Our customers' warehouse and site crews lift and carry by hand all day, and back strain is their main cause of lost shifts.
We want an unpowered back-support exoskeleton, worn over work clothes, that helps the wearer stoop, lift and carry.

1. Load: 20 kg in both hands, or 10 kg in one. At worst all of it hangs from the suit, with nothing left on his grip.
2. In a full stoop the wearer may rest his trunk on the suit, with 100 N m about the low back.
3. Help at the low back: at least 30 N m at full bend, but no more than 15 N m when upright. Help at the hips: at least 20 N m for both together in a 70° stoop.
4. Freedom: the back bends 35° forward of the pelvis, and leans or twists 15° either way. Walking and squatting stay free.
5. The support for each hand gives at least 120 mm under load, then stops firmly.
6. First size: waist about 1,000 mm over clothes, thigh about 480 mm just above the knee. Back length adjusts over at least 80 mm, and leg length by 40 mm either way, without tools.
7. It comes on and off with a helmet on and without tools.
8. Mass under 4.5 kg.
9. Outdoor use from -10 to 40 °C. It survives a drop from 1 m. Nothing to charge.
10. Volume: 200 suits a year. This is a middle-priced product: cost matters, but fit and comfort come first.
11. We are a small workshop with a sewing room and assembly benches. Local suppliers offer casting, moulding, printing, machining, sheet and tube work, welding, cutting of soft goods, and coating. Strap hardware and fasteners come from catalogues.

# The design

## What the load does to a back

Twenty kilograms is 200 N. Held in front of the chest, about 0.29 m ahead of a pivot at the low back, it makes 200 × 0.29 = 58 N m upright. In a stoop the lever grows. With the back set longest it reaches 0.54 m, so 108 N m.

A suit that cancelled 58 N m at all times would push an unloaded wearer upright. The chest push acts 0.18 m from the pivot, so he would feel 320 N on his breastbone. The brief's limit of 15 N m upright rules this out. The suit therefore helps progressively, and a separate stop carries the extremes.

## Past the shoulders, down to the pelvis

| Choice | Taken | Alternative | Why it loses |
|---|---|---|---|
| Path of the hand load | Two tubes arching over the shoulders | Webbing harness | It hangs the 200 N on the shoulders and loads the spine |
| Frame to belt | Rocking pivot | Fixed frame | The back cannot bend 35° on the pelvis |
| Pivot | Spherical bearing | Plain hinge | No lean or twist |
| Spring | Stretched latex webbing | Steel extension springs | Hard coils beside the spine, with hooked ends that must follow every lean and twist |
| Getting out | Arches swing open | Lift-off frame | It must pass over the helmet |

The arch tubes are 20 × 3 mm 6061-T6. At the carrier's top, with the back longest, each sees 100 N × 0.57 m = 57 N m. If one hand slips, the other tube takes all 20 kg and sees 114 N m. Its section modulus is 597 mm³, so the stress is 96 MPa, and 191 after a slip, against a yield of 240. A 20 × 2 tube has 464 mm³ and would see 246 MPa after a slip: it yields. A 16 × 1.5 tube has 227 mm³ and would see 251 MPa with both hands holding. The arch radius of 165 mm strains the outer fibre by 10/165 = 6%, which can be rolled cold.

## A pivot that stops before its bearing does

An 8 mm spherical plain bearing sits in the tube carrier's lug, on an M6 bolt through a clevis. Turning on the bolt gives the forward bend; the ball's tilt gives lean and twist. The bearing runs out of tilt at 21°, so acetal cones stop the lug at 20° in any direction. A felt buffer is the upright stop.

The clevis ears are 6 mm thick, again for the slipping hand. At 4.5 mm, all 20 kg on one side would bring them to an estimated 200 MPa, close to yield; at 6 mm it is about 200 × 4.5/6 = 150. Bolt head and nut are sunk 3 mm into them, clear of the swaying tubes.

## Help that grows with the stoop

One loop of 25 × 3 latex webbing runs round a strip at each side of the lumbar plate and behind the carrier. Four plies pull the frame's lower end forward, 106 mm below the pivot.

- Upright, 60 N a ply at a slant of 25 to 30° gives 111 N forward: 12 N m.
- At 40°, 110 N a ply at an effective lever of about 81 mm gives 36 N m.

A second loop, of plain webbing, hangs slack until 40° and then comes taut. With the back 60 mm short of its longest, it takes the 60 N m or so that the latex leaves, about 300 N a ply. With the back longest this rises to about 370 N.

Upright, then, the latex carries 12 of the 58 N m. The wearer's trunk takes the rest through the shoulder pads. The brief's limit allows only 3 N m more help, so 46 N m on his trunk stays open: the buyer has yet to say whether that is enough help for carrying, or whether the limit may rise under load.

## Handing the moment to the hips

Cloth alone would let the plate dig in at the spine. A 2.5 mm aluminium band inside the belt is rolled round both hips and reaches about 165 mm forward, so the moment bears on the pelvis fore and aft. A 10 mm plate joins clevis, strips and band. It is 5052 because its ears are folded at an inside radius of only 1.5 times the thickness.

## Chest, hips and legs

A strut from each tube tip carries a chest pad on a bent plate, with three holes for depth. The 100 N m of a resting trunk puts 100/0.18 ≈ 556 N on the two pads, and 100/0.14 ≈ 714 N with the back set shortest.

At each hip a latex loop hangs on a spool. Two plies, each 60 N at 100% stretch and 238 mm long, make 0.5 N/mm. A 70° stoop about a hip lever of 0.16 m stretches it by 195 mm, to nearly 100 N a side. That is 31 N m for both; I expect 25 to 30, as cuffs and cloth give a little. A strap and snap hook take this to the thigh cuff; unclipping the hook turns the help off. The pull would drag the cuff up the leg, so webbing behind the knee and a stirrup under the shoe hold it down.

## Hands that can still reach down

Each tip carries an 8 mm shock cord in a gathered sleeve, ending in a leather palm pad. The cord gives about 100 N at 150 mm, where the sleeve is pulled straight and becomes the stop. A jam cleat takes in the cord's tail. Nothing is electric. Strap and cord tails hang in the open, where a hand finds them. There they can also catch on a machine or a ladder and pull the wearer over, so each needs an elastic keeper that holds it close and leaves only its end free. How each tail runs to its keeper, and still draws through by hand, has to be worked out on a sewn suit.

## Out of it like a jacket

Each tube turns and slides in a reamed bore. A ball detent pin picks one of six holes at 20 mm pitch, which sets the back over 100 mm. The holes lie on the tube's neutral axis. The pin runs in a gate that lets the arch swing 25°, so with the chest buckle undone the gap between the chest pads goes from about 70 to 350 mm.

## What 200 a year will pay for

No casting die pays back at this volume. Only the shoulder foam gets a mould, because its quilted, curved shape cannot be cut from sheet. The lumbar cushion's cover is stretched over a simple form.

| Pieces | Material | Process and what it asks |
|---|---|---|
| Arch tubes | 6061-T6 | Rolled, jig drilled, powder coated; bores of 20.3 take the coat |
| Carrier, clevis, tip caps, band keeper | 6061-T6 | Milled, anodised; corners to suit the cutter |
| Lumbar plate, chest plates | 5052-H32 | Laser cut, folded, anodised |
| Hip frame, chest struts | 6061-T6 | Laser cut; the frame rolled to wide radii |
| Band strips, anchor bars | 6061-T6 | Sawn flat bar; turned bar |
| Spools, stop cones | Acetal | Turned in one chucking |
| Belt, pouches, cuffs, straps | Cloth, webbing, foam | Laser cut flat, folded and sewn |
| Palm pads, sole pads, buffer | Leather, rubber, felt | Laser cut |
| Shoulder foam | Foam | Moulded |
| Bearing, pins, hooks, buckles, latex, cord | Various | Bought |

## Building it and keeping it going

1. Press the bearing into the carrier, fit snap ring, buffer and cones, and bolt on the clevis.
2. Screw clevis and anchor bars to the plate. Pass the strips through the slack check strap and fix their upper screws. Draw the latex loop over their free lower ends, shut it in with the last spacers, and fit the keeper.
3. Sew the belt round the hip frame and screw the plate to it from behind.
4. Slide in the arches and pin them.
5. Add hip bands, pads, cords and leg units, then close the cover.

Latex is the wearing part. The lumbar loop comes off after the keeper and the lowest strip screws; each hip band slides off its bar with the spool after one screw, and a new one is sewn through its ladder lock.

## Check against the brief

The model that follows does not yet have the changes I ask for to belt, hip frame, hip bands and tails; all of them must be in before a suit is released.

| Need | Verdict |
|---|---|
| 20 kg, or 10 kg in one hand | Missed in a deep stoop. The metal is to be tested: tube at 96 MPa; clevis ears estimated at 66 MPa with 10 kg in one hand; 191 and about 150 MPa if one hand is left with all 20 kg. In a deep stoop the load makes up to 108 N m and the belt holds about 60, so the wearer's trunk must hold the rest |
| Resting trunk, 100 N m | Missed at the belt, which rolls much beyond 60 N m. Hip frame and belt must grow deeper and reach further forward until they hold the 108 N m of the row above; their shape has to be worked out and tried on wearers, and may cost mass and room to squat. The metal is to be tested: estimated 116 MPa at the tube's cross-bolt hole, and 116 × 0.18/0.14 ≈ 149 with the back shortest |
| Low back ≥ 30 and ≤ 15 N m | About 36 and 12 by calculation; to be measured |
| Hips ≥ 20 N m | 25 to 30 expected with the hips themselves bent 70°; to be measured. If the low back takes 35° of the stoop, only 12 to 15 are left, a miss, and the hip bands must be made stiffer |
| Bend 35°, lean or twist 15° | Met: 40°, and 20° for lean and twist combined |
| Free walking and squatting | To be tried on wearers; the hip bands pull up to 180 N in a squat |
| Hand give 120 mm | To be tested: the sleeve has 150 mm to spare, but the cord's pull is an estimate |
| First size | To be tried on wearers |
| Back 80 mm, legs ±40 mm | Met: 100 mm and ±50 mm |
| On and off with helmet | To be tried: the chest opens to about 350 mm |
| Mass under 4.5 kg | To be weighed: estimated at 4.0 kg, of which the third millimetre of tube wall makes 0.25; the larger hip frame and belt come on top |
| -10 to 40 °C, 1 m drop | To be tested; cold latex is the doubt |
| No charging | Met |
| Middle price | Not costed |

Weak spots, none of them settled:

- Much beyond 60 N m the belt rolls on the body, and the wearer's back takes the rest.
- The frame does not lengthen as the back does in a stoop. Wearers must show whether the pads and a riding belt absorb that; if not, the arches need sprung travel in the carrier.
- Loose strap and cord tails can catch and pull the wearer over until their keepers are worked out.

design.py (build123d, millimetres) builds the pieces and their assembly, and ends with product, the parts list, where each made piece names the folder of its shop programs. Part 1 of 3:

FILE: design.py
"""Passive back-support exoskeleton with over-shoulder arches, as worn upright. x is forward, y the wearer's left."""

import math
from bisect import bisect
from collections import namedtuple

from build123d import *


RIGHT, LEFT = SIDES = (-1, 1)
UP, DOWN = (Align.CENTER, Align.CENTER, Align.MIN), (Align.CENTER, Align.CENTER, Align.MAX)

# Cloth and webbing
CLOTH, WEB = 1, 1.5
NARROW, MEDIUM, WIDE = 25, 38, 50
PLY = WEB + 0.1  # from one layer of a strap to the next
SLOT_PLAY = 1.5
TAPE, BINDING_LEG = 2, 8  # hook-and-loop tape, both halves closed; how far a binding laps each panel

# The back: it leans from the lumbar pivot, and carries frame and belt
PIVOT_X, PIVOT_Z, LEAN = -200, 1120, 10

# Arch tubes
TUBE_D, TUBE_WALL = 20, 3  # one tube bears all 20 kg if a hand slips
TUBE_Y, SPLAY, YAW = 34, 5, 10  # the tubes open upward, and their arches turn outward
TAIL, SPINE = 226, 150  # straight below and above the pivot
SWEEP_R, SWEEP, BLADE = 900, 7, 60  # the gentle bend, and the straight behind the shoulder blade
ARCH_R, ARCH, REACH = 165, 131, 62
PLUG_HEAD, PLUG_SHANK, PLUG_CORE_D, PLUG_WALL = 3, 11, 11, 1.5
FIN_D, FIN, FIN_PITCH = 14.7, 0.8, 3  # the plug's fins bend over in the tube

# Tips
CAP_D, CAP_BORE, CAP_DEPTH, CAP_NOSE = 25, 20.25, 27, 12
CAP_BEVEL, CAP_EDGE, COLLAR_D, COLLAR = 4, 0.5, 28, 3
CAP_FLAT, CAP_CORNER, CAP_THREAD, STRUT_SCREWS = 18, 2, 9, (-20, 4)  # the seat of the chest strut, on the inner side
CROSS_BOLT = 12  # from the tube's end; the socket takes the chest strut's moment as a couple, and the bolt only its twist
EYE_WIRE, EYE_R, EYE_CENTRE = 4, 7.5, 10.5
M5_CLEAR, M6_CLEAR = 5.5, 6.6

# Tube carrier: each tube turns in it, so that the arches swing open like a jacket
CARRIER_R, CARRIER_TOP, CARRIER_LOW, CARRIER_EDGE = 13, -45, -140, 10  # from a tube's axis to its faces; both ends; where the straps run
CARRIER_BORE, CARRIER_MOUTH, MOUTH_RISE = 20.3, 24.3, 1.25  # the countersink clears the slanting rim all round
POCKET, POCKET_Z, POCKET_DEPTH = (24, 52), -101, 23  # lightens it from behind
LUG, LUG_ROOT = 11, 12
BUFFER_D = 18  # felt, the upright stop
# A pin in each tube sets the back from 40 shorter to 60 longer, and runs in a gate whose ends stop the arch shut and open
PIN_D, PIN_HOLE, PIN_Z, PIN_PITCH, PIN_STEPS = 5, 5.2, -56, 20, range(-2, 4)  # the holes lie on the tubes' neutral axis
PIN, PIN_SUNK, PIN_HEAD_D, PIN_HEAD, PIN_RING_R, PIN_BALL_D, PIN_CATCH = 24, 0.4, 8, 6, 8, 2.5, 0.5
PIN_GATE, GATE_CORNER, ARCH_OPEN = 5.3, 1.6, 25

# Lumbar pivot: a spherical plain bearing in the carrier's lug, between a shoulder and a snap ring, on a bolt through a clevis
BALL_Z = -10
BEARING_D, BEARING, BALL_D = 19, 6, 16  # ISO 12240-1, series G, size 8: it tilts 21 degrees
BEARING_SEAT, SHOULDER_D, SEAT_EDGE = 18.98, 17, 0.3
GROOVE_D, GROOVE, SNAP_RING, SNAP_RING_WIDTH, SNAP_RING_GAP = 19.6, 1.1, 1, 1.75, 5  # snap ring SB 19
BALL_WIDTH, BALL_NECK_D, BALL_BORE = 21, 10, 6.04  # over its two spacers
SWAY, STOP_D, STOP_BORE = 20, 20, 9.93  # a cone, pressed on each spacer, stops the lug at this slant, in side bend, twist or both
CLEVIS_EAR, CLEVIS_R, CLEVIS_BASE, CLEVIS_LOW, CLEVIS_PLAY = 6, 10, 9, -38, 0.2
CLEVIS_THROAT, CLEVIS_ROOT, CLEVIS_CREST = -16, 5, 19  # the ears keep their full height this far forward
CLEVIS_SEAT_D, CLEVIS_SEAT = 15, 3  # bolt head and nut are sunk, clear of the swaying tubes
CLEVIS_Z, CLEVIS_PITCH = -30, 14
CLEVIS_SCREWS = [(side * CLEVIS_PITCH / 2, CLEVIS_Z) for side in SIDES]
PIVOT_HOLE = 6.1

# Lumbar band, which draws the tubes' tails back to the belt: a loop of woven latex, sewn shorter than it sits
# Each ply pulls 60 N upright and 110 N at full bend: 12 N m against the buffer, and 36 N m
LUMBAR_BAND, BAND_Z, BAND_PRELOAD, BAND_LAP = 3, -116, 0.45, 38
# Check strap: a loop of plain webbing that comes taut at full bend; each ply takes 300 N with the rated load on the tips
FULL_BEND, CHECK_WIDTH, CHECK_FLAT, CHECK_BOW, CHECK_BEND = 40, 20, 40, (-22, 67), 14
# Both loops go round a strip at each side of the lumbar plate, and between the ribs of a keeper behind the carrier
KEEPER_WIDTH, KEEPER, KEEPER_RIB, KEEPER_CORNER, CHANNEL, CHANNEL_PLAY = 24, 13, 9, 4, 10, 1
KEEPER_THREAD, KEEPER_DRILL = 14, 17
CHECK_Z = BAND_Z + (NARROW + CHECK_WIDTH) / 2 + CHANNEL_PLAY + KEEPER_RIB
RIB_LEVELS = [z + way * (width + CHANNEL_PLAY + KEEPER_RIB) / 2 for z, width, way in ((BAND_Z, NARROW, -1), (BAND_Z, NARROW, 1), (CHECK_Z, CHECK_WIDTH, 1))]
STRIP_Y, STRIP, STRIP_WIDTH, STRIP_EDGE, STRIP_END = 100, 4, 12, 1.9, 7
SPACER_D, SPACER = 8, 5
BAND_SCREWS = [(side * STRIP_Y, z) for z in RIB_LEVELS for side in SIDES]
KEEPER_SCREWS = [(0, z) for z in RIB_LEVELS[::2]]

# Lumbar plate: an upper beam for the clevis, with an ear for each anchor bar, and a lower beam with a wing for each band strip
PLATE_X, PLATE, PLATE_TOP, PLATE_CORNER = 25, 10, -11, 5
EAR_Y, EAR_BEND, EAR_WIDTH = 97, 15, 16
PLATE_Y = EAR_Y - EAR_BEND - PLATE
BEAM_Z, CROWN_Y, KEEL_Z = RIB_LEVELS[1], 18, -48  # the lower beam's middle; the upper beam is deepest at the clevis
WAIST, HAUNCH, WING_ROOT = (22, 21), 35, 25  # the lower beam: half length and depth of its middle, depth at the posts and at the wings
POST_Y, POST_WIDTH, WING_WIDTH, WING_END = 53, 10, 12, 6.5
BELT_SCREWS = [(side * y, z) for y, z in ((55, CLEVIS_Z), (62, BEAM_Z)) for side in SIDES]
CLINCH_HOLE, WASHER_D, HEADS_D = 6.4, 10, 27  # the belt's cloth is cut clear of the washers and of the clevis screws' heads

# Hip frame: one rolled band inside the belt. It takes the lumbar plate's moment round to the crest of each hip
HIP_FRAME, HIP_FRAME_WRAP, HIP_FRAME_END, HIP_FRAME_CORNER = 2.5, 6, 14, 10
HIP_FRAME_EDGES = [(0, -120, -12), (30, -120, -12), (53, -90, -16), (79, -56, -20), (93, -47, -19), (110, -47, -19)]  # degrees from the spine, low, high
WINDOW, WINDOW_Z, WINDOW_CORNER, HEADS_SLOT = (84, 48), -70, 12, 13

# Hip bands, on a spool at each ear: woven latex, 27 N m for both at 70 degrees; its weave comes taut at 150% of stretch
BAR_X, BAR_Z, BAR_D, BAR_HOLE = -35, CLEVIS_Z, 12, 12.4
BAR_EDGE, BAR_THREAD, BAR_PLAY, BAR_WASHER = 0.5, 13, 0.5, 1.6
SPOOL_D, SPOOL_FLANGE_D, SPOOL_FLANGE, SPOOL_BORE, SPOOL_HUB = 17, 22, 2, 12.3, 4
SPOOL_BARREL = NARROW + 1
SPOOL = SPOOL_HUB + 2 * SPOOL_FLANGE + SPOOL_BARREL
POUCH_Y = EAR_Y + CLOTH
BAND_Y = POUCH_Y + SPOOL_HUB + SPOOL_FLANGE + SPOOL_BARREL / 2
BAR_LENGTH = CLOTH + SPOOL + BAR_PLAY
HIP_BAND, HIP_BAND_SPAN, HIP_BAND_LAP = 2, 238, (146, 184)

# Lumbar block: a pouch over each hip band, a pleated flap between them, and a bound top, all of flat panels
POUCH_WIDTH, POUCH_TOP, POUCH_HEM, POUCH_CORNER = 42, 3, -186, 14
POUCH_DEPTH, WALL_FLANGE, WALL_BEND, POUCH_TAPE = 45, 20, 2, (16, 170)
SLEEVE = [(-248, 10, 17), (-236, 13, 18), (-212, 19, 19), (-186, 16, 19), (-150, 16, 19), (-110, 16, 19)]  # z, half depth, half width
FLAP_SEAM = 5  # how far the flap comes on round each pouch's side
PLEAT, PLEAT_BEND, TOP_NOTCH = 22, 1.5, 12  # the pleat opens as the tubes' tails swing out

# Belt
BELT_X = PLATE_X + PLATE
BELT_BACK, BELT_HIP_R, BELT_SIDE, BELT_FRONT_R, BELT_FRONT, BELT_END = 70, 105, 30, 150, 74, 5  # plan
BELT_FOAM = 8
BELT = 2 * CLOTH + HIP_FRAME + BELT_FOAM
BELT_CENTRE = 173
BELT_EDGES = [(0, -138, -2), (27, -138, -2), (52, -122, 10), (78, -97, 28), (99, -81, 28), (121, -74, 14), (150, -72, -11), (180, -72, -12)]  # degrees from the spine, low, high
BINDING_CROWN = 3
FOAM_HOLE = 12
STRAP_Z, STRAP_START, BUCKLE_X, BELT_TAIL = -42, 10, BELT_X + 289, 195
SLIDER, SLIDER_AT = 48, 46  # a slider on each belt strap: its length, and degrees round the belt's front
CUSHION, CUSHION_Z, CUSHION_FOAM, CUSHION_CORNER, CUSHION_EDGE = (136, 168), -56, 15, 20, 7
RIB, RIB_Y, RIB_FOAM = (26, 128), 30, 5
CUSHION_TAPE, CUSHION_TAPE_Y, CUSHION_TAPE_Z = (25, 100), 40, -70

# Shoulder harness
PAD_WIDTH = 56
PAD_THICK, PAD_END = 36, 16
PAD_BACK, PAD_STRAIGHT, PAD_FRONT_R, PAD_FRONT, PAD_NOSE = 57, 15, 200, 14, 30
CREASES, CREASE = (96, 138, 174, 222, 264, 312, 354), 3
LOOP_WIDTH, LOOP_LAP = 20, (20, 165)  # each loop opens by a hook-and-loop lap between these bearings

# Chest support: a strut from each tip, and a pad on its knuckle
STRUT, STRUT_WIDTH, STRUT_KNEE, KNUCKLE, KNUCKLE_R = 5, 22, 14, (372, 218), 17
CHEST_TILT, STEM, STEM_WIDTH = 7, 39, 22
STEM_PITCH, CHEST_PLATE, CHEST_BEND, CHEST_RELIEF = 12, 4, 5, 4  # three holes set the chest's depth
CHEST_BASE, BASE_CORNER, BASE_IN, CHEST_TAPE = (42, 76), 8, 10, (38, 68)  # the stem rises from within the base, which pushes it nearly straight
CHEST_PAD, CHEST_FOAM, CHEST_CORNER, CHEST_Z = (60, 176), 20, 18, -37
CHEST_IN = CAP_FLAT + STRUT + BASE_IN  # from the tube's plane to the pad's middle
CHEST_STRAP_Z, CHEST_STRAP_OFF, CHEST_STRAP_SLANT, CHEST_STRAP_LAP, CHEST_TAIL = -62, 5.5, 16, 24, 55

# Strap hardware
LOCK_BAR, LOCK_SPAN, LOCK_LUG = 4, 11, (10.5, -22)
WIRE, LOOP_SPAN = 3, 9
HOOK_LENGTH, HOOK_BODY, HOOK_R, HOOK_WIRE, GATE = 45, 20, 7, 3.5, 0.6
RING_REACH = 20
ON_BAR, ON_WIRE = (LOCK_BAR + PLY) / 2, (WIRE + PLY) / 2  # the middle of a strap that goes round them
Buckle = namedtuple("Buckle", "strap bar thick")
BELT_BUCKLE, CHEST_BUCKLE = Buckle(MEDIUM, 34, 12), Buckle(NARROW, 27, 10)
BUCKLE_NECK = 11  # from a buckle's bar to its mouth

# Arm cords and grips
CORD_YAW = 12
CORD_SLANT, HOOK_LOOP_SPAN, CORD_MOUTH, CORD_LAP = 21, 17, 27, 24
CORD_TAIL, TAIL_BEND, TAIL_SLANT = 185, 30, 7
CORD_WAY = (24, (20, 60), 96, (-18, 80), 178)  # straights, and bends by angle and radius
CORD_D, SLEEVE_WALL, GATHER, GATHER_PITCH = 20, 1.2, 3, 21
CORE_D, CORD_STRETCH = 8, 150  # about 100 N when the sleeve, cut so much longer, comes taut
# The shock cord runs free through the sleeve's mouth and a jam cleat: its tail draws in up to 120 more, and the sleeve gathers
CLEAT_BOSS, CLEAT_Z, CLEAT_CHEEK, CLEAT_EYE, CLEAT_TEETH, CLEAT_TOOTH, CLEAT_THROAT = 8, -11, 2.5, 9, (-17, -20.5, -24), 1.5, 3.2
SLEEVE_MOUTH = (15.5, 6.3, 1.1)  # half width, half depth and offset where it is sewn to the cord strap, round the shock cord
SLEEVE_END, CORE_END = (15.5, 4.6, 2.2), (7.3, 2.2, 2.9)  # half width, half depth and offset where both are bar-tacked flat on the tab
TAB_LAP = 38
PALM, PALM_LENGTH, PALM_CURL_R, PALM_CURL, PALM_TIP = 3, 144, 18, 75, 22
PALM_WIDTHS = [(-200, 25), (-132, 25), (-116, 27), (-95, 34), (-70, 33), (-42, 17), (0, 13)]  # z, half width
HAND_BAND, FINGER_BAND = (-87, 30, 76, 30), (-127, 28, 46, 24)  # z, width, length and depth of the loop
HAND_LOOP_X = 12

# Legs
HIP_Z, ANKLE_Z = 930, 80
LEG_Y, LEG_SPREAD = 105, 6
Cuff = namedtuple("Cuff", "x z dip length height front_r rear_r loop_at")
THIGH = Cuff(x=16, z=602, dip=0, length=160, height=68, front_r=70, rear_r=52, loop_at=66)
CALF = Cuff(x=-5, z=494, dip=18, length=136, height=66, front_r=58, rear_r=42, loop_at=60)
CUFF_BACK, CUFF_PAD = 26, 4  # half the flat behind
CUFF_LIP = 8
LINK_X, LINK_TOP, LINK_LOW, KNEE_Z, TAB_LOW = -85, 592, 440, 550, 560
RING_AT, RING_SLANT, HOOK_SLANT = (-85, 614), 68, 40
REAR_TAIL_BOW, REAR_TAIL_END = (-476, 746, 300), (-208, 490)
PULL_TAB, PULL_TAB_WIDTH = 38, 10
SOLE_PAD, SOLE_X = (32, 72, 2), -6
STIRRUP_TOP = 474
STIRRUP_TAB, STIRRUP_TAIL = 46, 80  # a ladder lock at each end sets the leg 50 longer or shorter
# The two strands of a stirrup, from under the shoe round the shin: straight, then angle, radius and skew of a fold
STRAND_UNDER = [(37, 101, 16, 10), (56, 58, 28, -65), (4, 38, 20, -66), (18, 59, 32, -60), (9, 123, 19, -66)]
STRAND_OVER = [(37, 101, 16, -12), (57, 59, 31, 63), (3, 39, 21, 63), (22, 62, 32, 56), (14, 130, 18, 65)]
STRAND_CALF_R = 70


def sin(degrees):
    return math.sin(math.radians(degrees))


def cos(degrees):
    return math.cos(math.radians(degrees))


def tan(degrees):
    return math.tan(math.radians(degrees))


def smooth(rows, x):
    """The values at x of a curve that runs through rows (x, value, ...) and never overshoots them."""
    x = min(max(x, rows[0][0]), rows[-1][0])
    k = min(bisect([row[0] for row in rows], x), len(rows) - 1) - 1
    step = rows[k + 1][0] - rows[k][0]
    t, values = (x - rows[k][0]) / step, []
    for i in range(1, len(rows[0])):
        rates = [(b[i] - a[i]) / (b[0] - a[0]) for a, b in zip(rows, rows[1:])]
        slopes = [rates[0], *(2 * p * q / (p + q) if p * q > 0 else 0 for p, q in zip(rates, rates[1:])), rates[-1]]
        values.append((1 - t) ** 2 * ((1 + 2 * t) * rows[k][i] + t * step * slopes[k]) + t * t * ((3 - 2 * t) * rows[k + 1][i] + (t - 1) * step * slopes[k + 1]))
    return values


# Straps, bands and everything else that is cut flat and folded

Step = namedtuple("Step", "place length angle radius skew")


class Band:
    """A strip of even thickness, run out in straights and folds from a plane: x along it, y across, z its face."""

    def __init__(self, start, width=NARROW, thick=WEB, edges=None):
        """edges, if the width varies: gives both edges' y at a point of the strip's middle."""
        self.start, self.end, self.steps = start, start.location, []
        self.width, self.thick, self.edges = width, thick, edges

    @property
    def length(self):
        return sum(step.length for step in self.steps)

    @staticmethod
    def hinge(step):
        return Axis((0, 0, math.copysign(step.radius, step.angle)), (sin(step.skew), -cos(step.skew), 0))

    def along(self, step, share):
        """The place part of the way through a step."""
        if not step.angle:
            return step.place * Pos(step.length * share, 0, 0)
        hinge = self.hinge(step)
        creep = hinge.direction * step.length * sin(step.skew) * share
        return step.place * Pos(hinge.position + creep) * Location((0, 0, 0), tuple(hinge.direction), step.angle * share) * Pos(-hinge.position)

    def at(self, distance):
        for step in self.steps:
            if distance <= step.length or step is self.steps[-1]:
                return self.along(step, distance / step.length)
            distance -= step.length

    def run(self, length):
        if self.steps and not self.steps[-1].angle:
            last = self.steps.pop()
            self.end, length = last.place, last.length + length
        self.steps.append(Step(self.end, length, 0, 0, 0))
        self.end = self.along(self.steps[-1], 1)
        return self

    def run_to(self, z):
        return self.run((z - self.end.position.Z) / Plane(self.end).x_dir.Z)

    def fold(self, angle, radius, skew=0):
        """Toward the face if the angle is positive; the radius is that of the strip's middle."""
        self.steps.append(Step(self.end, radius * math.radians(abs(angle)) / cos(skew), angle, radius, skew))
        self.end = self.along(self.steps[-1], 1)
        return self

    def onto(self, point, normal, radius):
        """Runs on to the plane through point, and folds to lie in it."""
        here, normal = Plane(self.end), Vector(normal)
        x, y, z = (normal.dot(way) for way in (here.x_dir, here.y_dir, here.z_dir))
        skew = round(math.degrees(math.atan(y / x)), 6)
        angle = math.degrees(math.atan2(-x / cos(skew), z))
        return self.run((Vector(point) - here.origin).dot(normal) / x - radius * tan(abs(angle) / 2) / cos(skew)).fold(angle, radius, skew)

    def eye(self, radius, lap=14, closing=20, ease=6):
        """Round a bar and back onto itself, where it is sewn; the radius has the fold's sign."""
        way, radius = math.copysign(1, radius), abs(radius)
        slope = (radius * (1 + cos(closing)) - ease * (1 - cos(closing)) - PLY) / sin(closing)
        return self.fold(way * (180 + closing), radius).run(slope).fold(-way * closing, ease).run(lap)

    def follow(self, steps, hand=1):
        for step in steps:
            self.fold(step.angle, step.radius, hand * step.skew) if step.angle else self.run(step.length)
        return self

    def turned(self):
        """The same strip, run out from its other end."""
        return Band(Plane(self.end * Rot(0, 0, 180)), self.width, self.thick, self.edges).follow(self.steps[::-1])

    def on(self, side):
        """As drawn on the left; mirrored on the right."""
        if side == LEFT:
            return self

        def flip(v):
            return Vector(v.X, -v.Y, v.Z)

        edges = self.edges and (lambda point: [-y for y in self.edges(flip(point))[::-1]])
        return Band(Plane(flip(self.start.origin), flip(self.start.x_dir), flip(self.start.z_dir)), self.width, self.thick, edges).follow(self.steps, -1)

    def path(self):
        """The line along its middle."""
        with BuildLine(mode=Mode.PRIVATE) as line:
            for step in self.steps:
                points = [self.along(step, share).position for share in (0, 0.5, 1)]
                ThreePointArc(points) if step.angle else Line(points[0], points[2])
        return line.wire()

    def span(self, place):
        return self.edges(place.position) if self.edges else (-self.width / 2, self.width / 2)

    def section(self, place, skew):
        (low, high), z = self.span(place), self.thick / 2
        return Face(Wire.make_polygon([(-y * tan(skew), y, h) for y, h in ((low, -z), (high, -z), (high, z), (low, z))])).moved(place)

    def solid(self):
        skews = [0, *(step.skew for step in self.steps), 0]
        with BuildPart() as strip:
            for step, before, after in zip(self.steps, skews, skews[2:]):
                count = max(math.ceil(step.length / 10), math.ceil(abs(step.angle) / 15), 3)
                spans = [self.span(self.along(step, k / (3 * count))) for k in range(3 * count + 1)]
                even = all(math.dist(span, spans[0]) < 1e-3 for span in spans)
                if not step.angle:
                    with BuildSketch(Plane(step.place)):
                        with BuildLine():
                            for edge in zip(*spans):
                                start, end = -edge[0] * tan(before), step.length - edge[-1] * tan(after)
                                points = [(start + (end - start) * k / (3 * count), y) for k, y in enumerate(edge)]
                                Line(points[0], points[-1]) if even else Spline(points)
                            for x, span, skew in ((0, spans[0], before), (step.length, spans[-1], after)):
                                Line([(x - y * tan(skew), y) for y in span])
                        make_face()
                    extrude(amount=self.thick / 2, both=True)
                elif even and not step.skew:
                    hinge = self.hinge(step).located(step.place)
                    revolve(self.section(step.place, 0), hinge if step.angle > 0 else -hinge, abs(step.angle))
                else:
                    loft([self.section(self.along(step, k / count), step.skew) for k in range(count + 1)])
        return strip.part


def around(plane, rollers, width=NARROW, thick=WEB):
    """A band drawn taut from roller to roller (x, y, radius) of a plane. It turns left round a positive radius; a point has none."""
    rollers, band, heading = [(*roller, 0)[:3] for roller in rollers], None, 0
    for (x0, y0, r0), (x1, y1, r1) in zip(rollers, rollers[1:]):
        apart = math.hypot(x1 - x0, y1 - y0)
        onward = math.degrees(math.atan2(y1 - y0, x1 - x0) - math.asin((r1 - r0) / apart))
        if band:
            way = math.copysign(1, r0)
            band.fold(way * (way * (onward - heading) % 360), abs(r0))
        else:
            start = plane.location * Pos(x0, y0) * Rot(0, 0, onward) * Pos(0, -r0) * Rot(-90, 0, 0)
            band = Band(Plane(start), width, thick)
        band.run(math.sqrt(apart**2 - (r1 - r0) ** 2))
        heading = onward
    return band


def rim(roller, degrees, run):
    """The point that lies run past a roller, anticlockwise along its tangent at that bearing."""
    x, y, radius = roller
    return x + abs(radius) * cos(degrees) - run * sin(degrees), y + abs(radius) * sin(degrees) + run * cos(degrees)


def sewn_loop(span, radius, width=NARROW):
    """A closed loop round two bars that lie span apart about the origin, along x. Its ends lap on the -z side, and are bar-tacked."""
    lap = span - 6
    start = Plane((-lap / 2, 0, -radius - PLY), (1, 0, 0), (0, 0, 1))
    return Band(start, width).run((span + lap) / 2).fold(180, radius + PLY / 2).run(span).fold(180, radius).run((span + lap) / 2)


def oval(half_x, half_y, fullness, side=0, past=0, swell=lambda degrees: 0):
    """A soft section: an ellipse at fullness 2, nearly square at 6. With a side, only what lies to that side of y = 0, and so far past it."""

    half_y += past * abs(side)

    def point(degrees):
        r = (abs(cos(degrees)) ** fullness + abs(sin(degrees)) ** fullness) ** (-1 / fullness)
        return Vector((half_x + swell(degrees)) * r * cos(degrees), (half_y + swell(degrees)) * r * sin(degrees))

    def half(start, way):
        ends = [Vector(-0.05 * half_x * cos(start), way * half_y * cos(degrees)) * (math.pi / 12) for degrees in (start, start + 180)]
        return Edge.make_spline([point(start + way * 15 * k) for k in range(13)], ends, parameters=list(range(13)), scale=False)

    return Pos(0, -side * past) * Face(Wire([half(0, side or 1), Edge.make_line(point(180), point(0)) if side else half(180, 1)]))


# Places

BACK = Pos(PIVOT_X, 0, PIVOT_Z) * Rot(0, -LEAN, 0)
REARWARD = Plane((0, 0, 0), (0, -1, 0), (-1, 0, 0)).location  # z to the rear, y up
FORWARD = Plane((0, 0, 0), (0, 1, 0), (1, 0, 0)).location  # z to the front, y up


def outward(side):
    """Turns z to point out to that side."""
    return Rot(-90 * side, 0, 0)


def half_turn(side):
    return Rot(0, 0, 90 - 90 * side)


def splayed(side):
    return Pos(0, side * TUBE_Y, 0) * Rot(-side * SPLAY, 0, 0)


def tube_place(side):
    return BACK * splayed(side) * Rot(0, 0, side * YAW)


def tube_y(z):
    return TUBE_Y + z * tan(SPLAY)


def tube_way():
    start = Plane((0, 0, -TAIL), (0, 0, 1), (1, 0, 0))
    return Band(start).run(TAIL + SPINE).fold(SWEEP, SWEEP_R).run(BLADE).fold(ARCH, ARCH_R).run(REACH)


ARCH_START, ARCH_END = tube_way().steps[3].place, tube_way().steps[4].place
TIP = tube_way().end * Rot(0, 90, 0)  # z out of the tube's end, x away from the shoulder


def pin_holes(side):
    """In a tube's coordinates, with x along the pin."""
    return [Pos(0, 0, PIN_Z - k * PIN_PITCH) * Rot(0, 0, side * (90 - YAW)) for k in PIN_STEPS]


def pin_place(side):
    """On a tube's axis in the carrier, with z out along the pin."""
    return splayed(side) * Pos(0, 0, PIN_Z) * outward(side)


def carrier_y(z):
    return tube_y(z) + CARRIER_R / cos(SPLAY)


# Frame


def arch_tube(side):
    with BuildPart() as tube:
        with BuildSketch(Plane.XY.offset(-TAIL)):
            Circle(TUBE_D / 2)
            Circle(TUBE_D / 2 - TUBE_WALL, mode=Mode.SUBTRACT)
        sweep(path=tube_way().path())
        with Locations(*[place * FORWARD for place in pin_holes(side)]):
            Cylinder(PIN_HOLE / 2, 2 * TUBE_D, mode=Mode.SUBTRACT)
        with Locations(TIP * Pos(0, 0, -CROSS_BOLT) * FORWARD):
            Cylinder(M5_CLEAR / 2, 2 * TUBE_D, mode=Mode.SUBTRACT)
    return tube.part


def make_right_arch_tube():
    return arch_tube(RIGHT)


def make_left_arch_tube():
    return arch_tube(LEFT)


def make_tail_plug():
    with BuildPart() as plug:
        Cylinder(TUBE_D / 2, PLUG_HEAD, align=DOWN)
        fillet(plug.edges().sort_by(Axis.Z)[0], 2)
        Cylinder(PLUG_CORE_D / 2, PLUG_SHANK, align=UP)
        with Locations(*[(0, 0, k * FIN_PITCH) for k in (1, 2, 3)]):
            Cone(FIN_D / 2, FIN_D / 2 - FIN, FIN, align=UP)
        with Locations((0, 0, PLUG_SHANK)):
            Hole(PLUG_CORE_D / 2 - PLUG_WALL, PLUG_SHANK + PLUG_HEAD - PLUG_WALL)
    return plug.part


def cap_outline(d):
    """Round on the outer side, and flat on the inner."""
    with BuildSketch() as outline:
        Circle(d / 2)
        Rectangle(d, CAP_FLAT, align=(Align.CENTER, Align.MIN))
        fillet(outline.vertices().group_by(Axis.Y)[-1], CAP_CORNER + CAP_BEVEL)
    return outline.sketch


def make_tip_cap():
    """The tube's end stands on z = 0."""
    with BuildPart() as cap:
        extrude(Pos(0, 0, -CAP_DEPTH) * cap_outline(CAP_D), CAP_DEPTH + CAP_NOSE)
        chamfer(cap.edges().group_by(Axis.Z)[-1], CAP_BEVEL)
        extrude(Pos(0, 0, -CAP_DEPTH) * cap_outline(COLLAR_D), COLLAR)
        with Locations(Pos(0, 0, -CAP_DEPTH) * Rot(180, 0, 0)):
            CounterSinkHole(CAP_BORE / 2, CAP_BORE / 2 + CAP_EDGE, CAP_DEPTH, 90)
        Hole(5 / 2)
        with Locations(Pos(0, 0, -CROSS_BOLT) * FORWARD):
            Cylinder(M5_CLEAR / 2, 2 * CAP_D, mode=Mode.SUBTRACT)
        with Locations(*[Pos(0, CAP_FLAT, z) * outward(LEFT) for z in STRUT_SCREWS]):
            Hole(5 / 2, CAP_THREAD)
            Hole(4.2 / 2, CAP_THREAD + 2)
    return cap.part


def carrier_outline():
    """Across and up."""
    edge = [(carrier_y(CARRIER_LOW), CARRIER_LOW), (carrier_y(CARRIER_TOP), CARRIER_TOP), (LUG / 2, CARRIER_TOP), (LUG / 2, BALL_Z + CARRIER_R)]
    with BuildSketch() as outline:
        Polygon(*edge, *[(-y, z) for y, z in edge[::-1]], align=None)
        fillet(outline.vertices().group_by(Axis.Y)[1].sort_by(Axis.X)[1:3], LUG_ROOT)
    return outline.sketch


def carrier_mouth(side):
    """Just over where a tube leaves the carrier, with z up the tube."""
    return splayed(side) * Pos(0, 0, CARRIER_TOP / cos(SPLAY) + MOUTH_RISE)


GATE_END = CARRIER_BORE / 2 * math.cos(math.radians(ARCH_OPEN) + math.asin(PIN_D / CARRIER_BORE))  # from the tube's axis


def gate_place(side):
    """On the carrier's back, in the middle of a gate's end, with z to the rear and x out along the gate."""
    return splayed(side) * Pos(-CARRIER_R, side * GATE_END, PIN_Z) * REARWARD * half_turn(-side)


def make_tube_carrier():
    with BuildPart() as carrier:
        extrude(Plane.YZ * carrier_outline(), CARRIER_R, both=True)
        fillet(carrier.edges().sort_by(SortBy.LENGTH)[-4:], CARRIER_EDGE)
        with BuildSketch(Plane.XZ):
            with Locations((0, BALL_Z)):
                Rectangle(4 * CARRIER_R, 2 * CARRIER_R, align=(Align.CENTER, Align.MIN))
                Circle(CARRIER_R, mode=Mode.SUBTRACT)
        extrude(amount=LUG, both=True, mode=Mode.SUBTRACT)
        with Locations(Pos(0, LUG / 2, BALL_Z) * outward(LEFT)):
            CounterSinkHole(BEARING_SEAT / 2, BEARING_SEAT / 2 + SEAT_EDGE, (LUG + BEARING) / 2, 90)
            Hole(SHOULDER_D / 2)
        with Locations(Pos(0, BEARING / 2, BALL_Z) * outward(LEFT)):
            Cylinder(GROOVE_D / 2, GROOVE, align=UP, mode=Mode.SUBTRACT)
        with Locations(*map(carrier_mouth, SIDES)):
            CounterSinkHole(CARRIER_BORE / 2, CARRIER_MOUTH / 2, counter_sink_angle=90)
        with BuildSketch(*[Plane(gate_place(side)) for side in SIDES]):
            RectangleRounded(CARRIER_R, PIN_GATE, GATE_CORNER, align=(Align.MIN, Align.CENTER))
        extrude(amount=-CARRIER_R - PIN_D / 2, mode=Mode.SUBTRACT)
        with BuildSketch(Plane.YZ.offset(-CARRIER_R)):
            with Locations((0, POCKET_Z)):
                SlotOverall(POCKET[1], POCKET[0], rotation=90)
        extrude(amount=POCKET_DEPTH, mode=Mode.SUBTRACT)
        with Locations(*[Pos(-CARRIER_R, y, z) * REARWARD for y, z in KEEPER_SCREWS]):
            Hole(5 / 2, KEEPER_THREAD)
            Hole(4.2 / 2, KEEPER_DRILL)
    return carrier.part


def keeper_outline():
    with BuildSketch() as outline:
        with Locations((0, (RIB_LEVELS[0] + RIB_LEVELS[-1]) / 2)):
            RectangleRounded(KEEPER_WIDTH, RIB_LEVELS[-1] - RIB_LEVELS[0] + KEEPER_RIB, KEEPER_CORNER)
    return outline.sketch


def keeper_ribs():
    with BuildSketch() as ribs:
        with Locations(*[(0, z) for z in RIB_LEVELS]):
            RectangleRounded(KEEPER_WIDTH, KEEPER_RIB, KEEPER_CORNER)
    return ribs.sketch


def make_band_keeper():
    """Its ribs stand on z = 0."""
    with BuildPart() as keeper:
        extrude(Pos(0, 0, CHANNEL) * keeper_outline(), KEEPER - CHANNEL)
        extrude(keeper_ribs(), CHANNEL)
        with Locations(*KEEPER_SCREWS):
            Hole(M5_CLEAR / 2)
    return keeper.part


def make_bearing_ring():
    with BuildPart() as ring:
        Cylinder(BEARING_D / 2, BEARING, rotation=(90, 0, 0))
        chamfer(ring.edges().filter_by(GeomType.CIRCLE), SEAT_EDGE)
        Sphere(BALL_D / 2 + 0.03, rotation=(90, 0, 0), mode=Mode.SUBTRACT)
    return ring.part


def make_bearing_ball():
    with BuildPart() as ball:
        with BuildSketch():
            Circle(BALL_D / 2)
            Rectangle(BALL_NECK_D, BALL_WIDTH)
            with Locations((BALL_BORE / 2, 0)):
                Rectangle(BALL_D, BALL_WIDTH, align=(Align.MIN, Align.CENTER), mode=Mode.INTERSECT)
        revolve(axis=Axis.Y)
    return ball.part


def make_snap_ring():
    with BuildPart() as ring:
        with BuildSketch():
            Circle(GROOVE_D / 2)
            Circle(GROOVE_D / 2 - SNAP_RING_WIDTH, mode=Mode.SUBTRACT)
            Rectangle(SNAP_RING_GAP, GROOVE_D, align=(Align.CENTER, Align.MAX), mode=Mode.SUBTRACT)
        extrude(amount=SNAP_RING)
    return ring.part


def cone_height(d):
    """Of the stop cone at that diameter, where the slanting lug lies on it."""
    return (BALL_WIDTH - LUG / cos(SWAY) - d * tan(SWAY)) / 2


def make_stop_cone():
    """Its back, on z = 0, bears on the clevis."""
    with BuildPart() as cone:
        with BuildSketch(Plane.XZ):
            Polygon((STOP_BORE / 2, 0), (STOP_D / 2, 0), *[(d / 2, cone_height(d)) for d in (STOP_D, STOP_BORE)], align=None)
        revolve(axis=Axis.Z)
    return cone.part


def hull(corners, centre, radius):
    """The outline from the first corner round a circle, anticlockwise, and on through the other corners."""

    def touch(corner, way):
        bearing = math.atan2(corner[1] - centre[1], corner[0] - centre[0]) + way * math.acos(radius / math.dist(corner, centre))
        return centre[0] + radius * math.cos(bearing), centre[1] + radius * math.sin(bearing)

    with BuildSketch() as outline:
        with BuildLine():
            sides = Polyline(touch(corners[1], -1), *corners[1:], corners[0], touch(corners[0], 1))
            TangentArc(sides @ 1, sides @ 0, tangent=sides % 1)
        make_face()
    return outline.sketch


def clevis_outline():
    """The ears are cut away under the bolt, where the lug swings in a side bend."""
    floor = PLATE_X - CLEVIS_BASE
    with BuildSketch() as outline:
        add(hull([(CLEVIS_CREST, BALL_Z + CLEVIS_R), (floor, CLEVIS_THROAT), (floor, CLEVIS_LOW), (PLATE_X, CLEVIS_LOW), (PLATE_X, PLATE_TOP)], (0, BALL_Z), CLEVIS_R))
        fillet(outline.vertices().sort_by_distance((floor, CLEVIS_THROAT))[0], CLEVIS_ROOT)
    return outline.sketch


def make_clevis():
    with BuildPart() as clevis:
        extrude(Plane.XZ * clevis_outline(), BALL_WIDTH / 2 + CLEVIS_EAR, both=True)
        with BuildSketch(Plane.XY):
            with Locations((PLATE_X - CLEVIS_BASE, 0)):
                RectangleRounded(60, BALL_WIDTH + CLEVIS_PLAY, 1, align=(Align.MAX, Align.CENTER))
        extrude(amount=-CLEVIS_LOW, both=True, mode=Mode.SUBTRACT)
        with Locations(*[Pos(0, side * (BALL_WIDTH / 2 + CLEVIS_EAR), BALL_Z) * outward(side) for side in SIDES]):
            CounterBoreHole(PIVOT_HOLE / 2, CLEVIS_SEAT_D / 2, CLEVIS_SEAT)
        with Locations(*[Pos(PLATE_X, y, z) * FORWARD for y, z in CLEVIS_SCREWS]):
            Hole(6 / 2, CLEVIS_BASE + 1)
    return clevis.part


def plate_outline():
    """The lumbar plate's back, across and up."""
    inner, outer, high, low = STRIP_Y - WING_WIDTH / 2, STRIP_Y + WING_WIDTH / 2, RIB_LEVELS[-1] + WING_END, RIB_LEVELS[0] - WING_END
    post_in, post_out, ear_low = POST_Y - POST_WIDTH / 2, POST_Y + POST_WIDTH / 2, BAR_Z - EAR_WIDTH / 2
    edge = [
        (WAIST[0], BEAM_Z - WAIST[1] / 2), (post_out, BEAM_Z - HAUNCH / 2), (inner, BEAM_Z - WING_ROOT / 2), (inner, low), (outer, low), (outer, high), (inner, high),
        (inner, BEAM_Z + WING_ROOT / 2), (post_out, BEAM_Z + HAUNCH / 2), (post_out, ear_low), (PLATE_Y, ear_low), (PLATE_Y, ear_low + EAR_WIDTH), (post_out, ear_low + EAR_WIDTH), (CROWN_Y, PLATE_TOP),
    ]
    window = [(WAIST[0], BEAM_Z + WAIST[1] / 2), (post_in, BEAM_Z + HAUNCH / 2), (post_in, ear_low), (CLEVIS_PITCH, KEEL_Z)]
    with BuildSketch() as outline:
        for corners, mode in ((edge, Mode.ADD), (window, Mode.SUBTRACT)):
            Polygon(*corners, *[(-y, z) for y, z in corners[::-1]], align=None, mode=mode)
        fillet([corner for corner in outline.vertices() if abs(abs(corner.X) - PLATE_Y) > 1], PLATE_CORNER)
    return outline.sketch


def ear_outline():
    """An ear of the lumbar plate, forward and up."""
    with BuildSketch() as outline:
        with Locations((BAR_X, BAR_Z)):
            Rectangle(PLATE_X - EAR_BEND - BAR_X, EAR_WIDTH, align=(Align.MIN, Align.CENTER))
            Circle(EAR_WIDTH / 2)
    return outline.sketch


def plate_holes(spots):
    return [Pos(PLATE_X, y, z) * REARWARD for y, z in spots]


EAR_HOLES = [Pos(BAR_X, side * EAR_Y, BAR_Z) * outward(side) for side in SIDES]


def make_lumbar_plate():
    with BuildPart() as plate:
        extrude(Plane.YZ.offset(PLATE_X) * plate_outline(), PLATE, dir=(1, 0, 0))
        for side in SIDES:
            with BuildSketch(Plane.XZ.offset(-side * PLATE_Y)):
                with Locations((PLATE_X, BAR_Z)):
                    Rectangle(PLATE, EAR_WIDTH, align=(Align.MIN, Align.CENTER))
            revolve(axis=Axis((PLATE_X - EAR_BEND, side * PLATE_Y, 0), (0, 0, side)), revolution_arc=90)
            extrude(Plane.XZ.offset(-side * EAR_Y) * ear_outline(), PLATE, dir=(0, -side, 0))
        for places, d in ((plate_holes(BAND_SCREWS), 5), (plate_holes(BELT_SCREWS), M5_CLEAR), (plate_holes(CLEVIS_SCREWS) + EAR_HOLES, M6_CLEAR)):
            with Locations(*places):
                Hole(d / 2, PLATE + 1)
    return plate.part


def make_buffer():
    """Felt on the carrier's front: it slides on the lumbar plate in a side bend."""
    with BuildPart() as buffer:
        with BuildSketch():
            Circle(BUFFER_D / 2)
        extrude(amount=PLATE_X - CARRIER_R)
    return buffer.part


STRIP_X = PLATE_X - SPACER - STRIP / 2


def make_band_strip():
    """Round-edged flat bar: lumbar band and check strap go round it."""
    with BuildPart() as strip:
        with BuildSketch(Plane.XZ.offset(STRIP_END - RIB_LEVELS[0])):
            RectangleRounded(STRIP_WIDTH, STRIP, STRIP_EDGE)
        extrude(amount=RIB_LEVELS[-1] - RIB_LEVELS[0] + 2 * STRIP_END, dir=(0, 1, 0))
        with Locations(*[(0, z) for z in RIB_LEVELS]):
            Hole(M5_CLEAR / 2)
    return strip.part


def back_loop(z, width, thick, bow=None):
    """A loop round both band strips, with both plies behind the carrier, where its ends lap and are box-stitched. With a bow it hangs slack."""
    ply, back = thick + 0.1, -CARRIER_R - thick / 2

    def leg(side, layer):
        """The rollers from the carrier outward, of the ply that lies so many layers from it."""
        if bow:
            return [(back - CHECK_BEND, side * CHECK_FLAT / 2, side * (CHECK_BEND - layer * ply)), (bow[0], side * bow[1], -side * (CHECK_BEND + layer * ply))]
        return [(CARRIER_EDGE - CARRIER_R, side * (carrier_y(z + width / 2) - CARRIER_EDGE), -side * (CARRIER_EDGE + thick / 2 + layer * ply))]

    def inward(rollers):
        return [(x, y, -radius) for x, y, radius in rollers[::-1]]

    def strip(side):
        return [(STRIP_X, side * STRIP_Y + way * (STRIP_WIDTH - STRIP) / 2, -(STRIP + thick) / 2) for way in (1, -1)]

    rollers = [*leg(LEFT, 2), *strip(LEFT), *inward(leg(LEFT, 0)), *leg(RIGHT, 0), *strip(RIGHT), *inward(leg(RIGHT, 1))]
    return around(Plane.XY.offset(z), [(back - 2 * ply, -BAND_LAP / 2), *rollers, (back - ply, BAND_LAP / 2)], width, thick)


def lumbar_band():
    return back_loop(BAND_Z, NARROW, LUMBAR_BAND)


def make_lumbar_band():
    return lumbar_band().solid()


def check_strap():
    return back_loop(CHECK_Z, CHECK_WIDTH, WEB, CHECK_BOW)


def make_check_strap():
    return check_strap().solid()


# Lumbar block


def make_anchor_bar():
    with BuildPart() as bar:
        Cylinder(BAR_D / 2, BAR_LENGTH)
        chamfer(bar.edges().filter_by(GeomType.CIRCLE), BAR_EDGE)
        Hole(5 / 2)
        with Locations(Pos(0, 0, BAR_LENGTH / 2), Rot(180, 0, 0) * Pos(0, 0, BAR_LENGTH / 2)):
            Hole(6 / 2, BAR_THREAD)
    return bar.part


def make_spool():
    with BuildPart() as spool:
        with BuildSketch(Plane.XZ):
            with Locations((SPOOL_BORE / 2, 0)):
                Rectangle((SPOOL_D - SPOOL_BORE) / 2, SPOOL, align=Align.MIN)
            with Locations((SPOOL_BORE / 2, SPOOL_HUB), (SPOOL_BORE / 2, SPOOL - SPOOL_FLANGE)):
                Rectangle((SPOOL_FLANGE_D - SPOOL_BORE) / 2, SPOOL_FLANGE, align=Align.MIN)
        revolve(axis=Axis.Z)
    return spool.part


def hip_band():
    """A loop of woven latex over the spool, at the origin, and through the ladder lock below it. Its lap is box-stitched once it is threaded."""
    spool, lock = (0, 0, (SPOOL_D + HIP_BAND) / 2), (0, -HIP_BAND_SPAN, (LOCK_BAR + HIP_BAND) / 2)
    run = around(Plane.XZ, [spool, lock])
    first, last = HIP_BAND_LAP
    start, end = run.at(first).position, (run.at(last) * Pos(0, 0, -(HIP_BAND + 0.1) * last / first)).position
    return around(Plane.XZ, [(start.X, start.Z), lock, spool, (end.X, end.Z)], NARROW, HIP_BAND)


def make_hip_band():
    return hip_band().solid()


BLOCK_HEIGHT, BLOCK_Z, BLOCK_Y = POUCH_TOP - POUCH_HEM, (POUCH_TOP + POUCH_HEM) / 2, EAR_Y + POUCH_DEPTH
WALL_HALF = POUCH_WIDTH / 2 - CLOTH - TAPE


def upright_panel(x, y, heading):
    """A panel of the block's height that starts at that point of the plan. It turns left by a positive fold."""
    return Band(Plane((x, y, BLOCK_Z), (cos(heading), sin(heading), 0), (-sin(heading), cos(heading), 0)), BLOCK_HEIGHT, CLOTH)


def pouch():
    """Round a hip band, with its open side toward the ear in y = 0."""
    leg, bend = POUCH_DEPTH - POUCH_CORNER - CLOTH, POUCH_CORNER - CLOTH / 2
    return upright_panel((POUCH_WIDTH - CLOTH) / 2, CLOTH, 90).run(leg).fold(90, bend).run(POUCH_WIDTH - 2 * POUCH_CORNER).fold(90, bend).run(leg)


def make_pouch():
    return pouch().solid()


def pouch_wall():
    """Hangs on the anchor bar. Its two flanges take the pouch by hook-and-loop tape."""
    leg = WALL_FLANGE - WALL_BEND - CLOTH / 2
    band = upright_panel(CLOTH / 2 - WALL_HALF, WALL_FLANGE, -90).run(leg).fold(90, WALL_BEND)
    return band.run(2 * (WALL_HALF - WALL_BEND) - CLOTH).fold(90, WALL_BEND).run(leg)


WALL_HOLES = [(Pos(0, 0, BAR_Z) * outward(LEFT), BAR_HOLE)]


def pierced(band, holes):
    """A band with holes (place, diameter), each along its place's z."""
    with BuildPart() as piece:
        add(band.solid())
        for place, d in holes:
            with Locations(place):
                Cylinder(d / 2, 2 * BELT + 1, mode=Mode.SUBTRACT)
    return piece.part


def make_pouch_wall():
    return pierced(pouch_wall(), WALL_HOLES)


def make_pouch_tape():
    return flat(*POUCH_TAPE, 1, TAPE)


def sleeve_form(inset, past=0):
    low, high = SLEEVE[0][0] - past, SLEEVE[-1][0] + past
    levels = [low + (high - low) * k / 18 for k in range(19)]
    with BuildPart() as form:
        loft([Pos(0, 0, z) * oval(*(half - inset for half in smooth(SLEEVE, z)), 3) for z in levels])
    return form.part


def make_band_sleeve():
    """A length of slippery knitted tube that keeps a hip band from chafing."""
    with BuildPart() as sleeve:
        add(sleeve_form(0))
        add(sleeve_form(CLOTH, 1), mode=Mode.SUBTRACT)
    return sleeve.part


def flap():
    """From the side of one pouch to the side of the other, with an inverted box pleat in its middle."""
    slit = 2 * PLEAT_BEND

    def wing(band):
        band.run(PLEAT + slit).fold(-180, PLEAT_BEND).run(PLEAT).fold(180, PLEAT_BEND).run(BLOCK_Y - POUCH_CORNER - slit)
        return band.fold(90, POUCH_CORNER + CLOTH / 2).run(FLAP_SEAM)

    return wing(wing(upright_panel(BAR_X - (POUCH_WIDTH + CLOTH) / 2 + 4 * PLEAT_BEND, 0, -90)).turned())


def make_flap():
    return flap().solid()


BLOCK_PLAN = (POUCH_WIDTH + 2 * CLOTH, 2 * (BLOCK_Y + CLOTH), POUCH_CORNER + CLOTH)


def make_block_top():
    """Notched for the tubes."""
    with BuildPart() as top:
        with BuildSketch():
            RectangleRounded(*BLOCK_PLAN)
            with Locations((BLOCK_PLAN[0] / 2, 0)):
                RectangleRounded(2 * TOP_NOTCH, 2 * EAR_Y, TOP_NOTCH / 2, mode=Mode.SUBTRACT)
        extrude(amount=CLOTH)
    return top.part


def edging(width, height, corner, low, high, lips):
    """Binding tape round a panel of that outline, from low to high. It turns in under it (-1), over it (1), or both."""
    with BuildPart() as tape:
        with BuildSketch(Plane.XY.offset(low - CLOTH * (-1 in lips))):
            RectangleRounded(width + 2 * CLOTH, height + 2 * CLOTH, corner + CLOTH)
            RectangleRounded(width - 2 * BINDING_LEG, height - 2 * BINDING_LEG, corner - BINDING_LEG, mode=Mode.SUBTRACT)
        extrude(amount=high - low + CLOTH * len(lips))
        ends = tape.faces().sort_by(Axis.Z)
        fillet([edge for lip in lips for edge in ends[-(lip > 0)].outer_wire().edges()], 1.5 * CLOTH)
        with BuildSketch(Plane.XY.offset(low)):
            RectangleRounded(width, height, corner)
        extrude(amount=high - low, mode=Mode.SUBTRACT)
    return tape.part


def make_top_binding():
    with BuildPart() as tape:
        add(edging(*BLOCK_PLAN, -BINDING_LEG, CLOTH, [1]))
        Box(POUCH_WIDTH, 2 * POUCH_Y, 4 * BINDING_LEG, align=(Align.MIN, Align.CENTER, Align.CENTER), mode=Mode.SUBTRACT)
    return tape.part


# Belt

BELT_FRONT_CENTRE = (BELT_X + BELT_HIP_R + BELT_SIDE, BELT_BACK + BELT_HIP_R - BELT_FRONT_R)


def belt_edges(point, rows=BELT_EDGES):
    return smooth(rows, math.degrees(math.atan2(abs(point.Y), BELT_CENTRE - point.X)))

def belt_layer(under, thick, hemmed=False):
    """A layer that lies so far under the belt's outer face. Hemmed, its ends turn in over the others."""
    depth = under + thick / 2

    def wing(band):
        band.run(BELT_BACK).fold(90, BELT_HIP_R - depth).run(BELT_SIDE).fold(BELT_FRONT, BELT_FRONT_R - depth)
        return band.run(BELT_END - thick).fold(90, 1.5 * thick).run(BELT - 2 * thick) if hemmed else band.run(BELT_END)

    return wing(wing(Band(Plane((BELT_X + depth, 0, 0), (0, -1, 0), (1, 0, 0)), thick=thick, edges=belt_edges)).turned())


def belt_shell():
    return belt_layer(0, CLOTH, hemmed=True)


def belt_core():
    return belt_layer(CLOTH + HIP_FRAME, BELT_FOAM)


def belt_lining():
    return belt_layer(BELT - CLOTH, CLOTH)


def belt_holes(d):
    return [(Pos(BELT_X, y, z) * FORWARD, size) for y, z, size in [*[(*spot, d) for spot in BELT_SCREWS], (0, CLEVIS_Z, HEADS_D)]]


SHELL_HOLES, CORE_HOLES = belt_holes(WASHER_D + 0.2), belt_holes(FOAM_HOLE)


def make_belt_shell():
    return pierced(belt_shell(), SHELL_HOLES)


def make_belt_core():
    return pierced(belt_core(), CORE_HOLES)


def make_belt_lining():
    return belt_lining().solid()


def hip_frame():
    """Between the belt's shell and its foam, from the side of one hip to the side of the other."""
    depth = CLOTH + HIP_FRAME / 2

    def wing(band):
        return band.run(BELT_BACK).fold(90, BELT_HIP_R - depth).run(BELT_SIDE).fold(HIP_FRAME_WRAP, BELT_FRONT_R - depth).run(HIP_FRAME_END)

    middle = Plane((BELT_X + depth, 0, 0), (0, -1, 0), (1, 0, 0))
    return wing(wing(Band(middle, thick=HIP_FRAME, edges=lambda point: belt_edges(point, HIP_FRAME_EDGES))).turned())


def hip_frame_openings():
    """In its flat back, across and up: over the spine, for the clevis screws' heads, and for four clinch nuts."""
    with BuildSketch() as openings:
        with Locations((0, WINDOW_Z)):
            RectangleRounded(*WINDOW, WINDOW_CORNER)
        with Locations((0, CLEVIS_Z)):
            SlotCenterToCenter(CLEVIS_PITCH, HEADS_SLOT)
        with Locations(*BELT_SCREWS):
            Circle(CLINCH_HOLE / 2)
    return openings.sketch


def make_hip_frame():
    with BuildPart() as frame:
        add(hip_frame().solid())
        fillet(frame.edges().sort_by(Axis.X)[-8:].sort_by(SortBy.LENGTH)[:4], HIP_FRAME_CORNER)
        extrude(Plane.YZ.offset(BELT_X) * hip_frame_openings(), BELT, dir=(1, 0, 0), mode=Mode.SUBTRACT)
    return frame.part


def binding(up):
    """Piped tape over the belt's upper (1) or lower (-1) edge."""
    way = belt_layer(0, BELT)
    with BuildSketch(Plane.YZ, mode=Mode.PRIVATE) as tape:
        with Locations((up * (BINDING_CROWN - BINDING_LEG) / 2, 0)):
            Rectangle(BINDING_CROWN + BINDING_LEG, BELT + 2 * CLOTH)
        fillet(tape.vertices().group_by(Axis.X)[-1 if up > 0 else 0], BINDING_CROWN + 1)
        with Locations((-up * BINDING_LEG / 2, 0)):
            Rectangle(BINDING_LEG, BELT, mode=Mode.SUBTRACT)
    places = [way.at(way.length * k / 60) for k in range(61)]
    with BuildPart() as bound:
        loft([place * Pos(0, way.span(place)[up > 0], 0) * tape.sketch.face() for place in places])
    return bound.part


def make_upper_binding():
    return binding(1)


def make_lower_binding():
    return binding(-1)


def slider_place(side):
    """The middle bar of a belt strap's slider, with x off the belt and z along the strap."""
    x, y = BELT_FRONT_CENTRE
    return Pos(x, side * y, STRAP_Z) * Rot(0, 0, side * (90 - SLIDER_AT)) * Pos(BELT_FRONT_R + CLOTH + WIRE / 2, 0, 0) * Rot(90, 0, 0)


def belt_strap(side):
    """Sewn to the belt's side, it goes through its slider and the buckle, and its tail hangs down."""
    belt, slider = (*BELT_FRONT_CENTRE, -BELT_FRONT_R - WEB / 2), (*tuple(slider_place(LEFT).position)[:2], -ON_WIRE)
    band = around(Plane.XY.offset(STRAP_Z), [rim(belt, 90 - STRAP_START, 2), belt, slider, belt, (BUCKLE_X, BELT_BUCKLE.bar, ON_BAR)], MEDIUM)
    band.fold(180, ON_BAR).run(MEDIUM / 2 + 4).fold(-180, ON_WIRE, -45).run(MEDIUM + 4).fold(-LEAN, 60)
    return band.run(BELT_TAIL).eye(ON_WIRE, 8).on(side)


def make_right_belt_strap():
    return belt_strap(RIGHT).solid()


def make_left_belt_strap():
    return belt_strap(LEFT).solid()


def cushion_form(grow, low=0):
    with BuildPart() as form:
        with BuildSketch(Plane.XY.offset(low)):
            RectangleRounded(CUSHION[0] - 2 * (CLOTH - grow), CUSHION[1] - 2 * (CLOTH - grow), CUSHION_CORNER - CLOTH + grow)
        extrude(amount=CUSHION_FOAM + grow - low)
        fillet(form.edges().group_by(Axis.Z)[-1], CUSHION_EDGE + grow)
        with BuildSketch(Plane.XY.offset(CUSHION_FOAM)):
            with GridLocations(2 * RIB_Y, 0, 2, 1):
                RectangleRounded(RIB[0] + 2 * grow, RIB[1] + 2 * grow, 8 + grow)
        extrude(amount=RIB_FOAM + grow)
        fillet([edge for wire in form.faces().filter_by(Plane.XY).sort_by(Axis.Z)[1].inner_wires() for edge in wire.edges()], 2 - grow)
        fillet(form.edges().group_by(Axis.Z)[-1], 2.5 + grow)
    return form.part


def make_cushion_cover():
    with BuildPart() as cover:
        add(cushion_form(CLOTH))
        add(cushion_form(0, -1), mode=Mode.SUBTRACT)
    return cover.part


def flat(width, height, corner, thick):
    with BuildPart() as panel:
        with BuildSketch():
            RectangleRounded(width, height, corner)
        extrude(amount=thick)
    return panel.part


def make_cushion_back():
    return flat(*CUSHION, CUSHION_CORNER, CLOTH)


def make_cushion_binding():
    return edging(*CUSHION, CUSHION_CORNER, -CLOTH, BINDING_LEG - CLOTH, [-1])


def make_cushion_tape():
    return flat(*CUSHION_TAPE, 1, TAPE)


def make_cushion_foam():
    return flat(CUSHION[0] - 2 * CUSHION_EDGE, CUSHION[1] - 2 * CUSHION_EDGE, CUSHION_CORNER - CUSHION_EDGE, CUSHION_FOAM)


def make_cushion_rib():
    return flat(RIB[0] - 5, RIB[1] - 5, 6, RIB_FOAM)


# Shoulder harness

STRAP_UNDER_TUBE = TUBE_D / 2 + WEB + PLY + WEB / 2


def over_shoulder(under, back):
    """The way of what lies so far under the tube's axis, from the shoulder blade to the collar bone."""
    band = Band(Plane(ARCH_START * Pos(-back, 0, under)))
    return band.run(back).fold(ARCH, ARCH_R - under).run(PAD_STRAIGHT).fold(PAD_FRONT, PAD_FRONT_R - under)


def pad_way():
    return over_shoulder(STRAP_UNDER_TUBE + (WEB + PAD_THICK) / 2, PAD_BACK).run(PAD_NOSE)


def pad_form(inset, side=0):
    """A quilted pad: it swells between the seams that cross it."""
    way = pad_way()
    seams = (PAD_END, *CREASES, way.length - PAD_END)
    dome = [(PAD_END - (PAD_END - inset) * cos(degrees), sin(degrees)) for degrees in range(6, 91, 14)]

    def section(along, tuck, share=1):
        shape = oval(share * ((PAD_THICK - tuck) / 2 - inset), share * (PAD_WIDTH / 2 - tuck - inset), 2.6, -side, inset)
        return way.at(along) * Pos(0, 0, -tuck / 2) * Rot(0, 90, 0) * shape

    with BuildPart() as form:
        loft([section(along, CREASE, share) for along, share in dome])
        for start, end in zip(seams, seams[1:]):
            loft([section(start + (end - start) * k / 6, CREASE * (k / 3 - 1) ** 4) for k in range(7)])
        loft([section(way.length - along, CREASE, share) for along, share in dome[::-1]])
    return form.part


def make_shoulder_foam():
    return pad_form(CLOTH)


def make_pad_cover():
    """A length of knitted tube, drawn over the foam and tacked into its creases. Both ends are gathered, the rear one round a small mouth."""
    with BuildPart() as cover:
        add(pad_form(0))
        add(pad_form(CLOTH), mode=Mode.SUBTRACT)
        with Locations(pad_way().at(0) * FORWARD * Pos(0, -CREASE / 2)):
            Cylinder(CREASE / 2, 4 * CLOTH, mode=Mode.SUBTRACT)
    return cover.part


def shoulder_strap():
    """Sewn along the pad's crest, it carries the tube loops."""
    return over_shoulder(STRAP_UNDER_TUBE, PAD_BACK - PAD_END).run(PAD_NOSE - PAD_END)


def make_shoulder_strap():
    return shoulder_strap().solid()


def tube_loop():
    """Back-to-back hook-and-loop strap: its middle is sewn to the shoulder strap, and its ends close over the tube."""
    radius, foot, corner = (TUBE_D + WEB) / 2, 8, 3
    under, over, low = (0, 0, radius), (0, 0, radius + PLY), corner - radius - PLY
    return around(Plane.XZ, [rim(under, LOOP_LAP[0], -1), under, (-foot, low, corner), (foot, low, corner), over, rim(over, LOOP_LAP[1], 1)], LOOP_WIDTH)


def make_tube_loop():
    return tube_loop().solid()


TUBE_LOOPS = [place * Rot(0, 180, 90) for place in (ARCH_START * Pos(-LOOP_WIDTH, 0, 0), tube_way().along(tube_way().steps[3], 0.45), ARCH_END * Pos(LOOP_WIDTH / 2 + 2, 0, 0))]


# Chest support

CHEST = Pos(KNUCKLE[0], 0, KNUCKLE[1]) * Rot(0, -CHEST_TILT, 0)
CHEST_FACE, CHEST_THICK = -STEM - TAPE, CHEST_FOAM + 2 * CLOTH


def make_chest_strut():
    """In a tube's coordinates, forward and up."""
    rear, front, knee = (side_view(TIP * Pos(0, 0, z), 0)[:2] for z in (*STRUT_SCREWS, STRUT_KNEE))
    with BuildPart() as strut:
        with BuildSketch():
            for start, end in ((rear, knee), (knee, KNUCKLE)):
                SlotCenterPoint((Vector(start) + Vector(end)) / 2, end, STRUT_WIDTH)
            with Locations(KNUCKLE):
                Circle(KNUCKLE_R)
                Circle(M6_CLEAR / 2, mode=Mode.SUBTRACT)
            with Locations(rear, front):
                Circle(PIN_HOLE / 2, mode=Mode.SUBTRACT)
        extrude(amount=STRUT)
    return strut.part


def stem_outline():
    """The chest plate's stem, forward and up from the knuckle."""
    with BuildSketch() as outline:
        with Locations((CHEST_PLATE + CHEST_BEND - STEM, 0)):
            Rectangle(STEM + STEM_PITCH + STEM_WIDTH / 2 - CHEST_PLATE - CHEST_BEND - 3, STEM_WIDTH, align=(Align.MIN, Align.CENTER))
        fillet(outline.vertices().group_by(Axis.X)[-1], STEM_WIDTH / 2 - 2)
        with GridLocations(STEM_PITCH, 0, 3, 1):
            Circle(M6_CLEAR / 2, mode=Mode.SUBTRACT)
    return outline.sketch
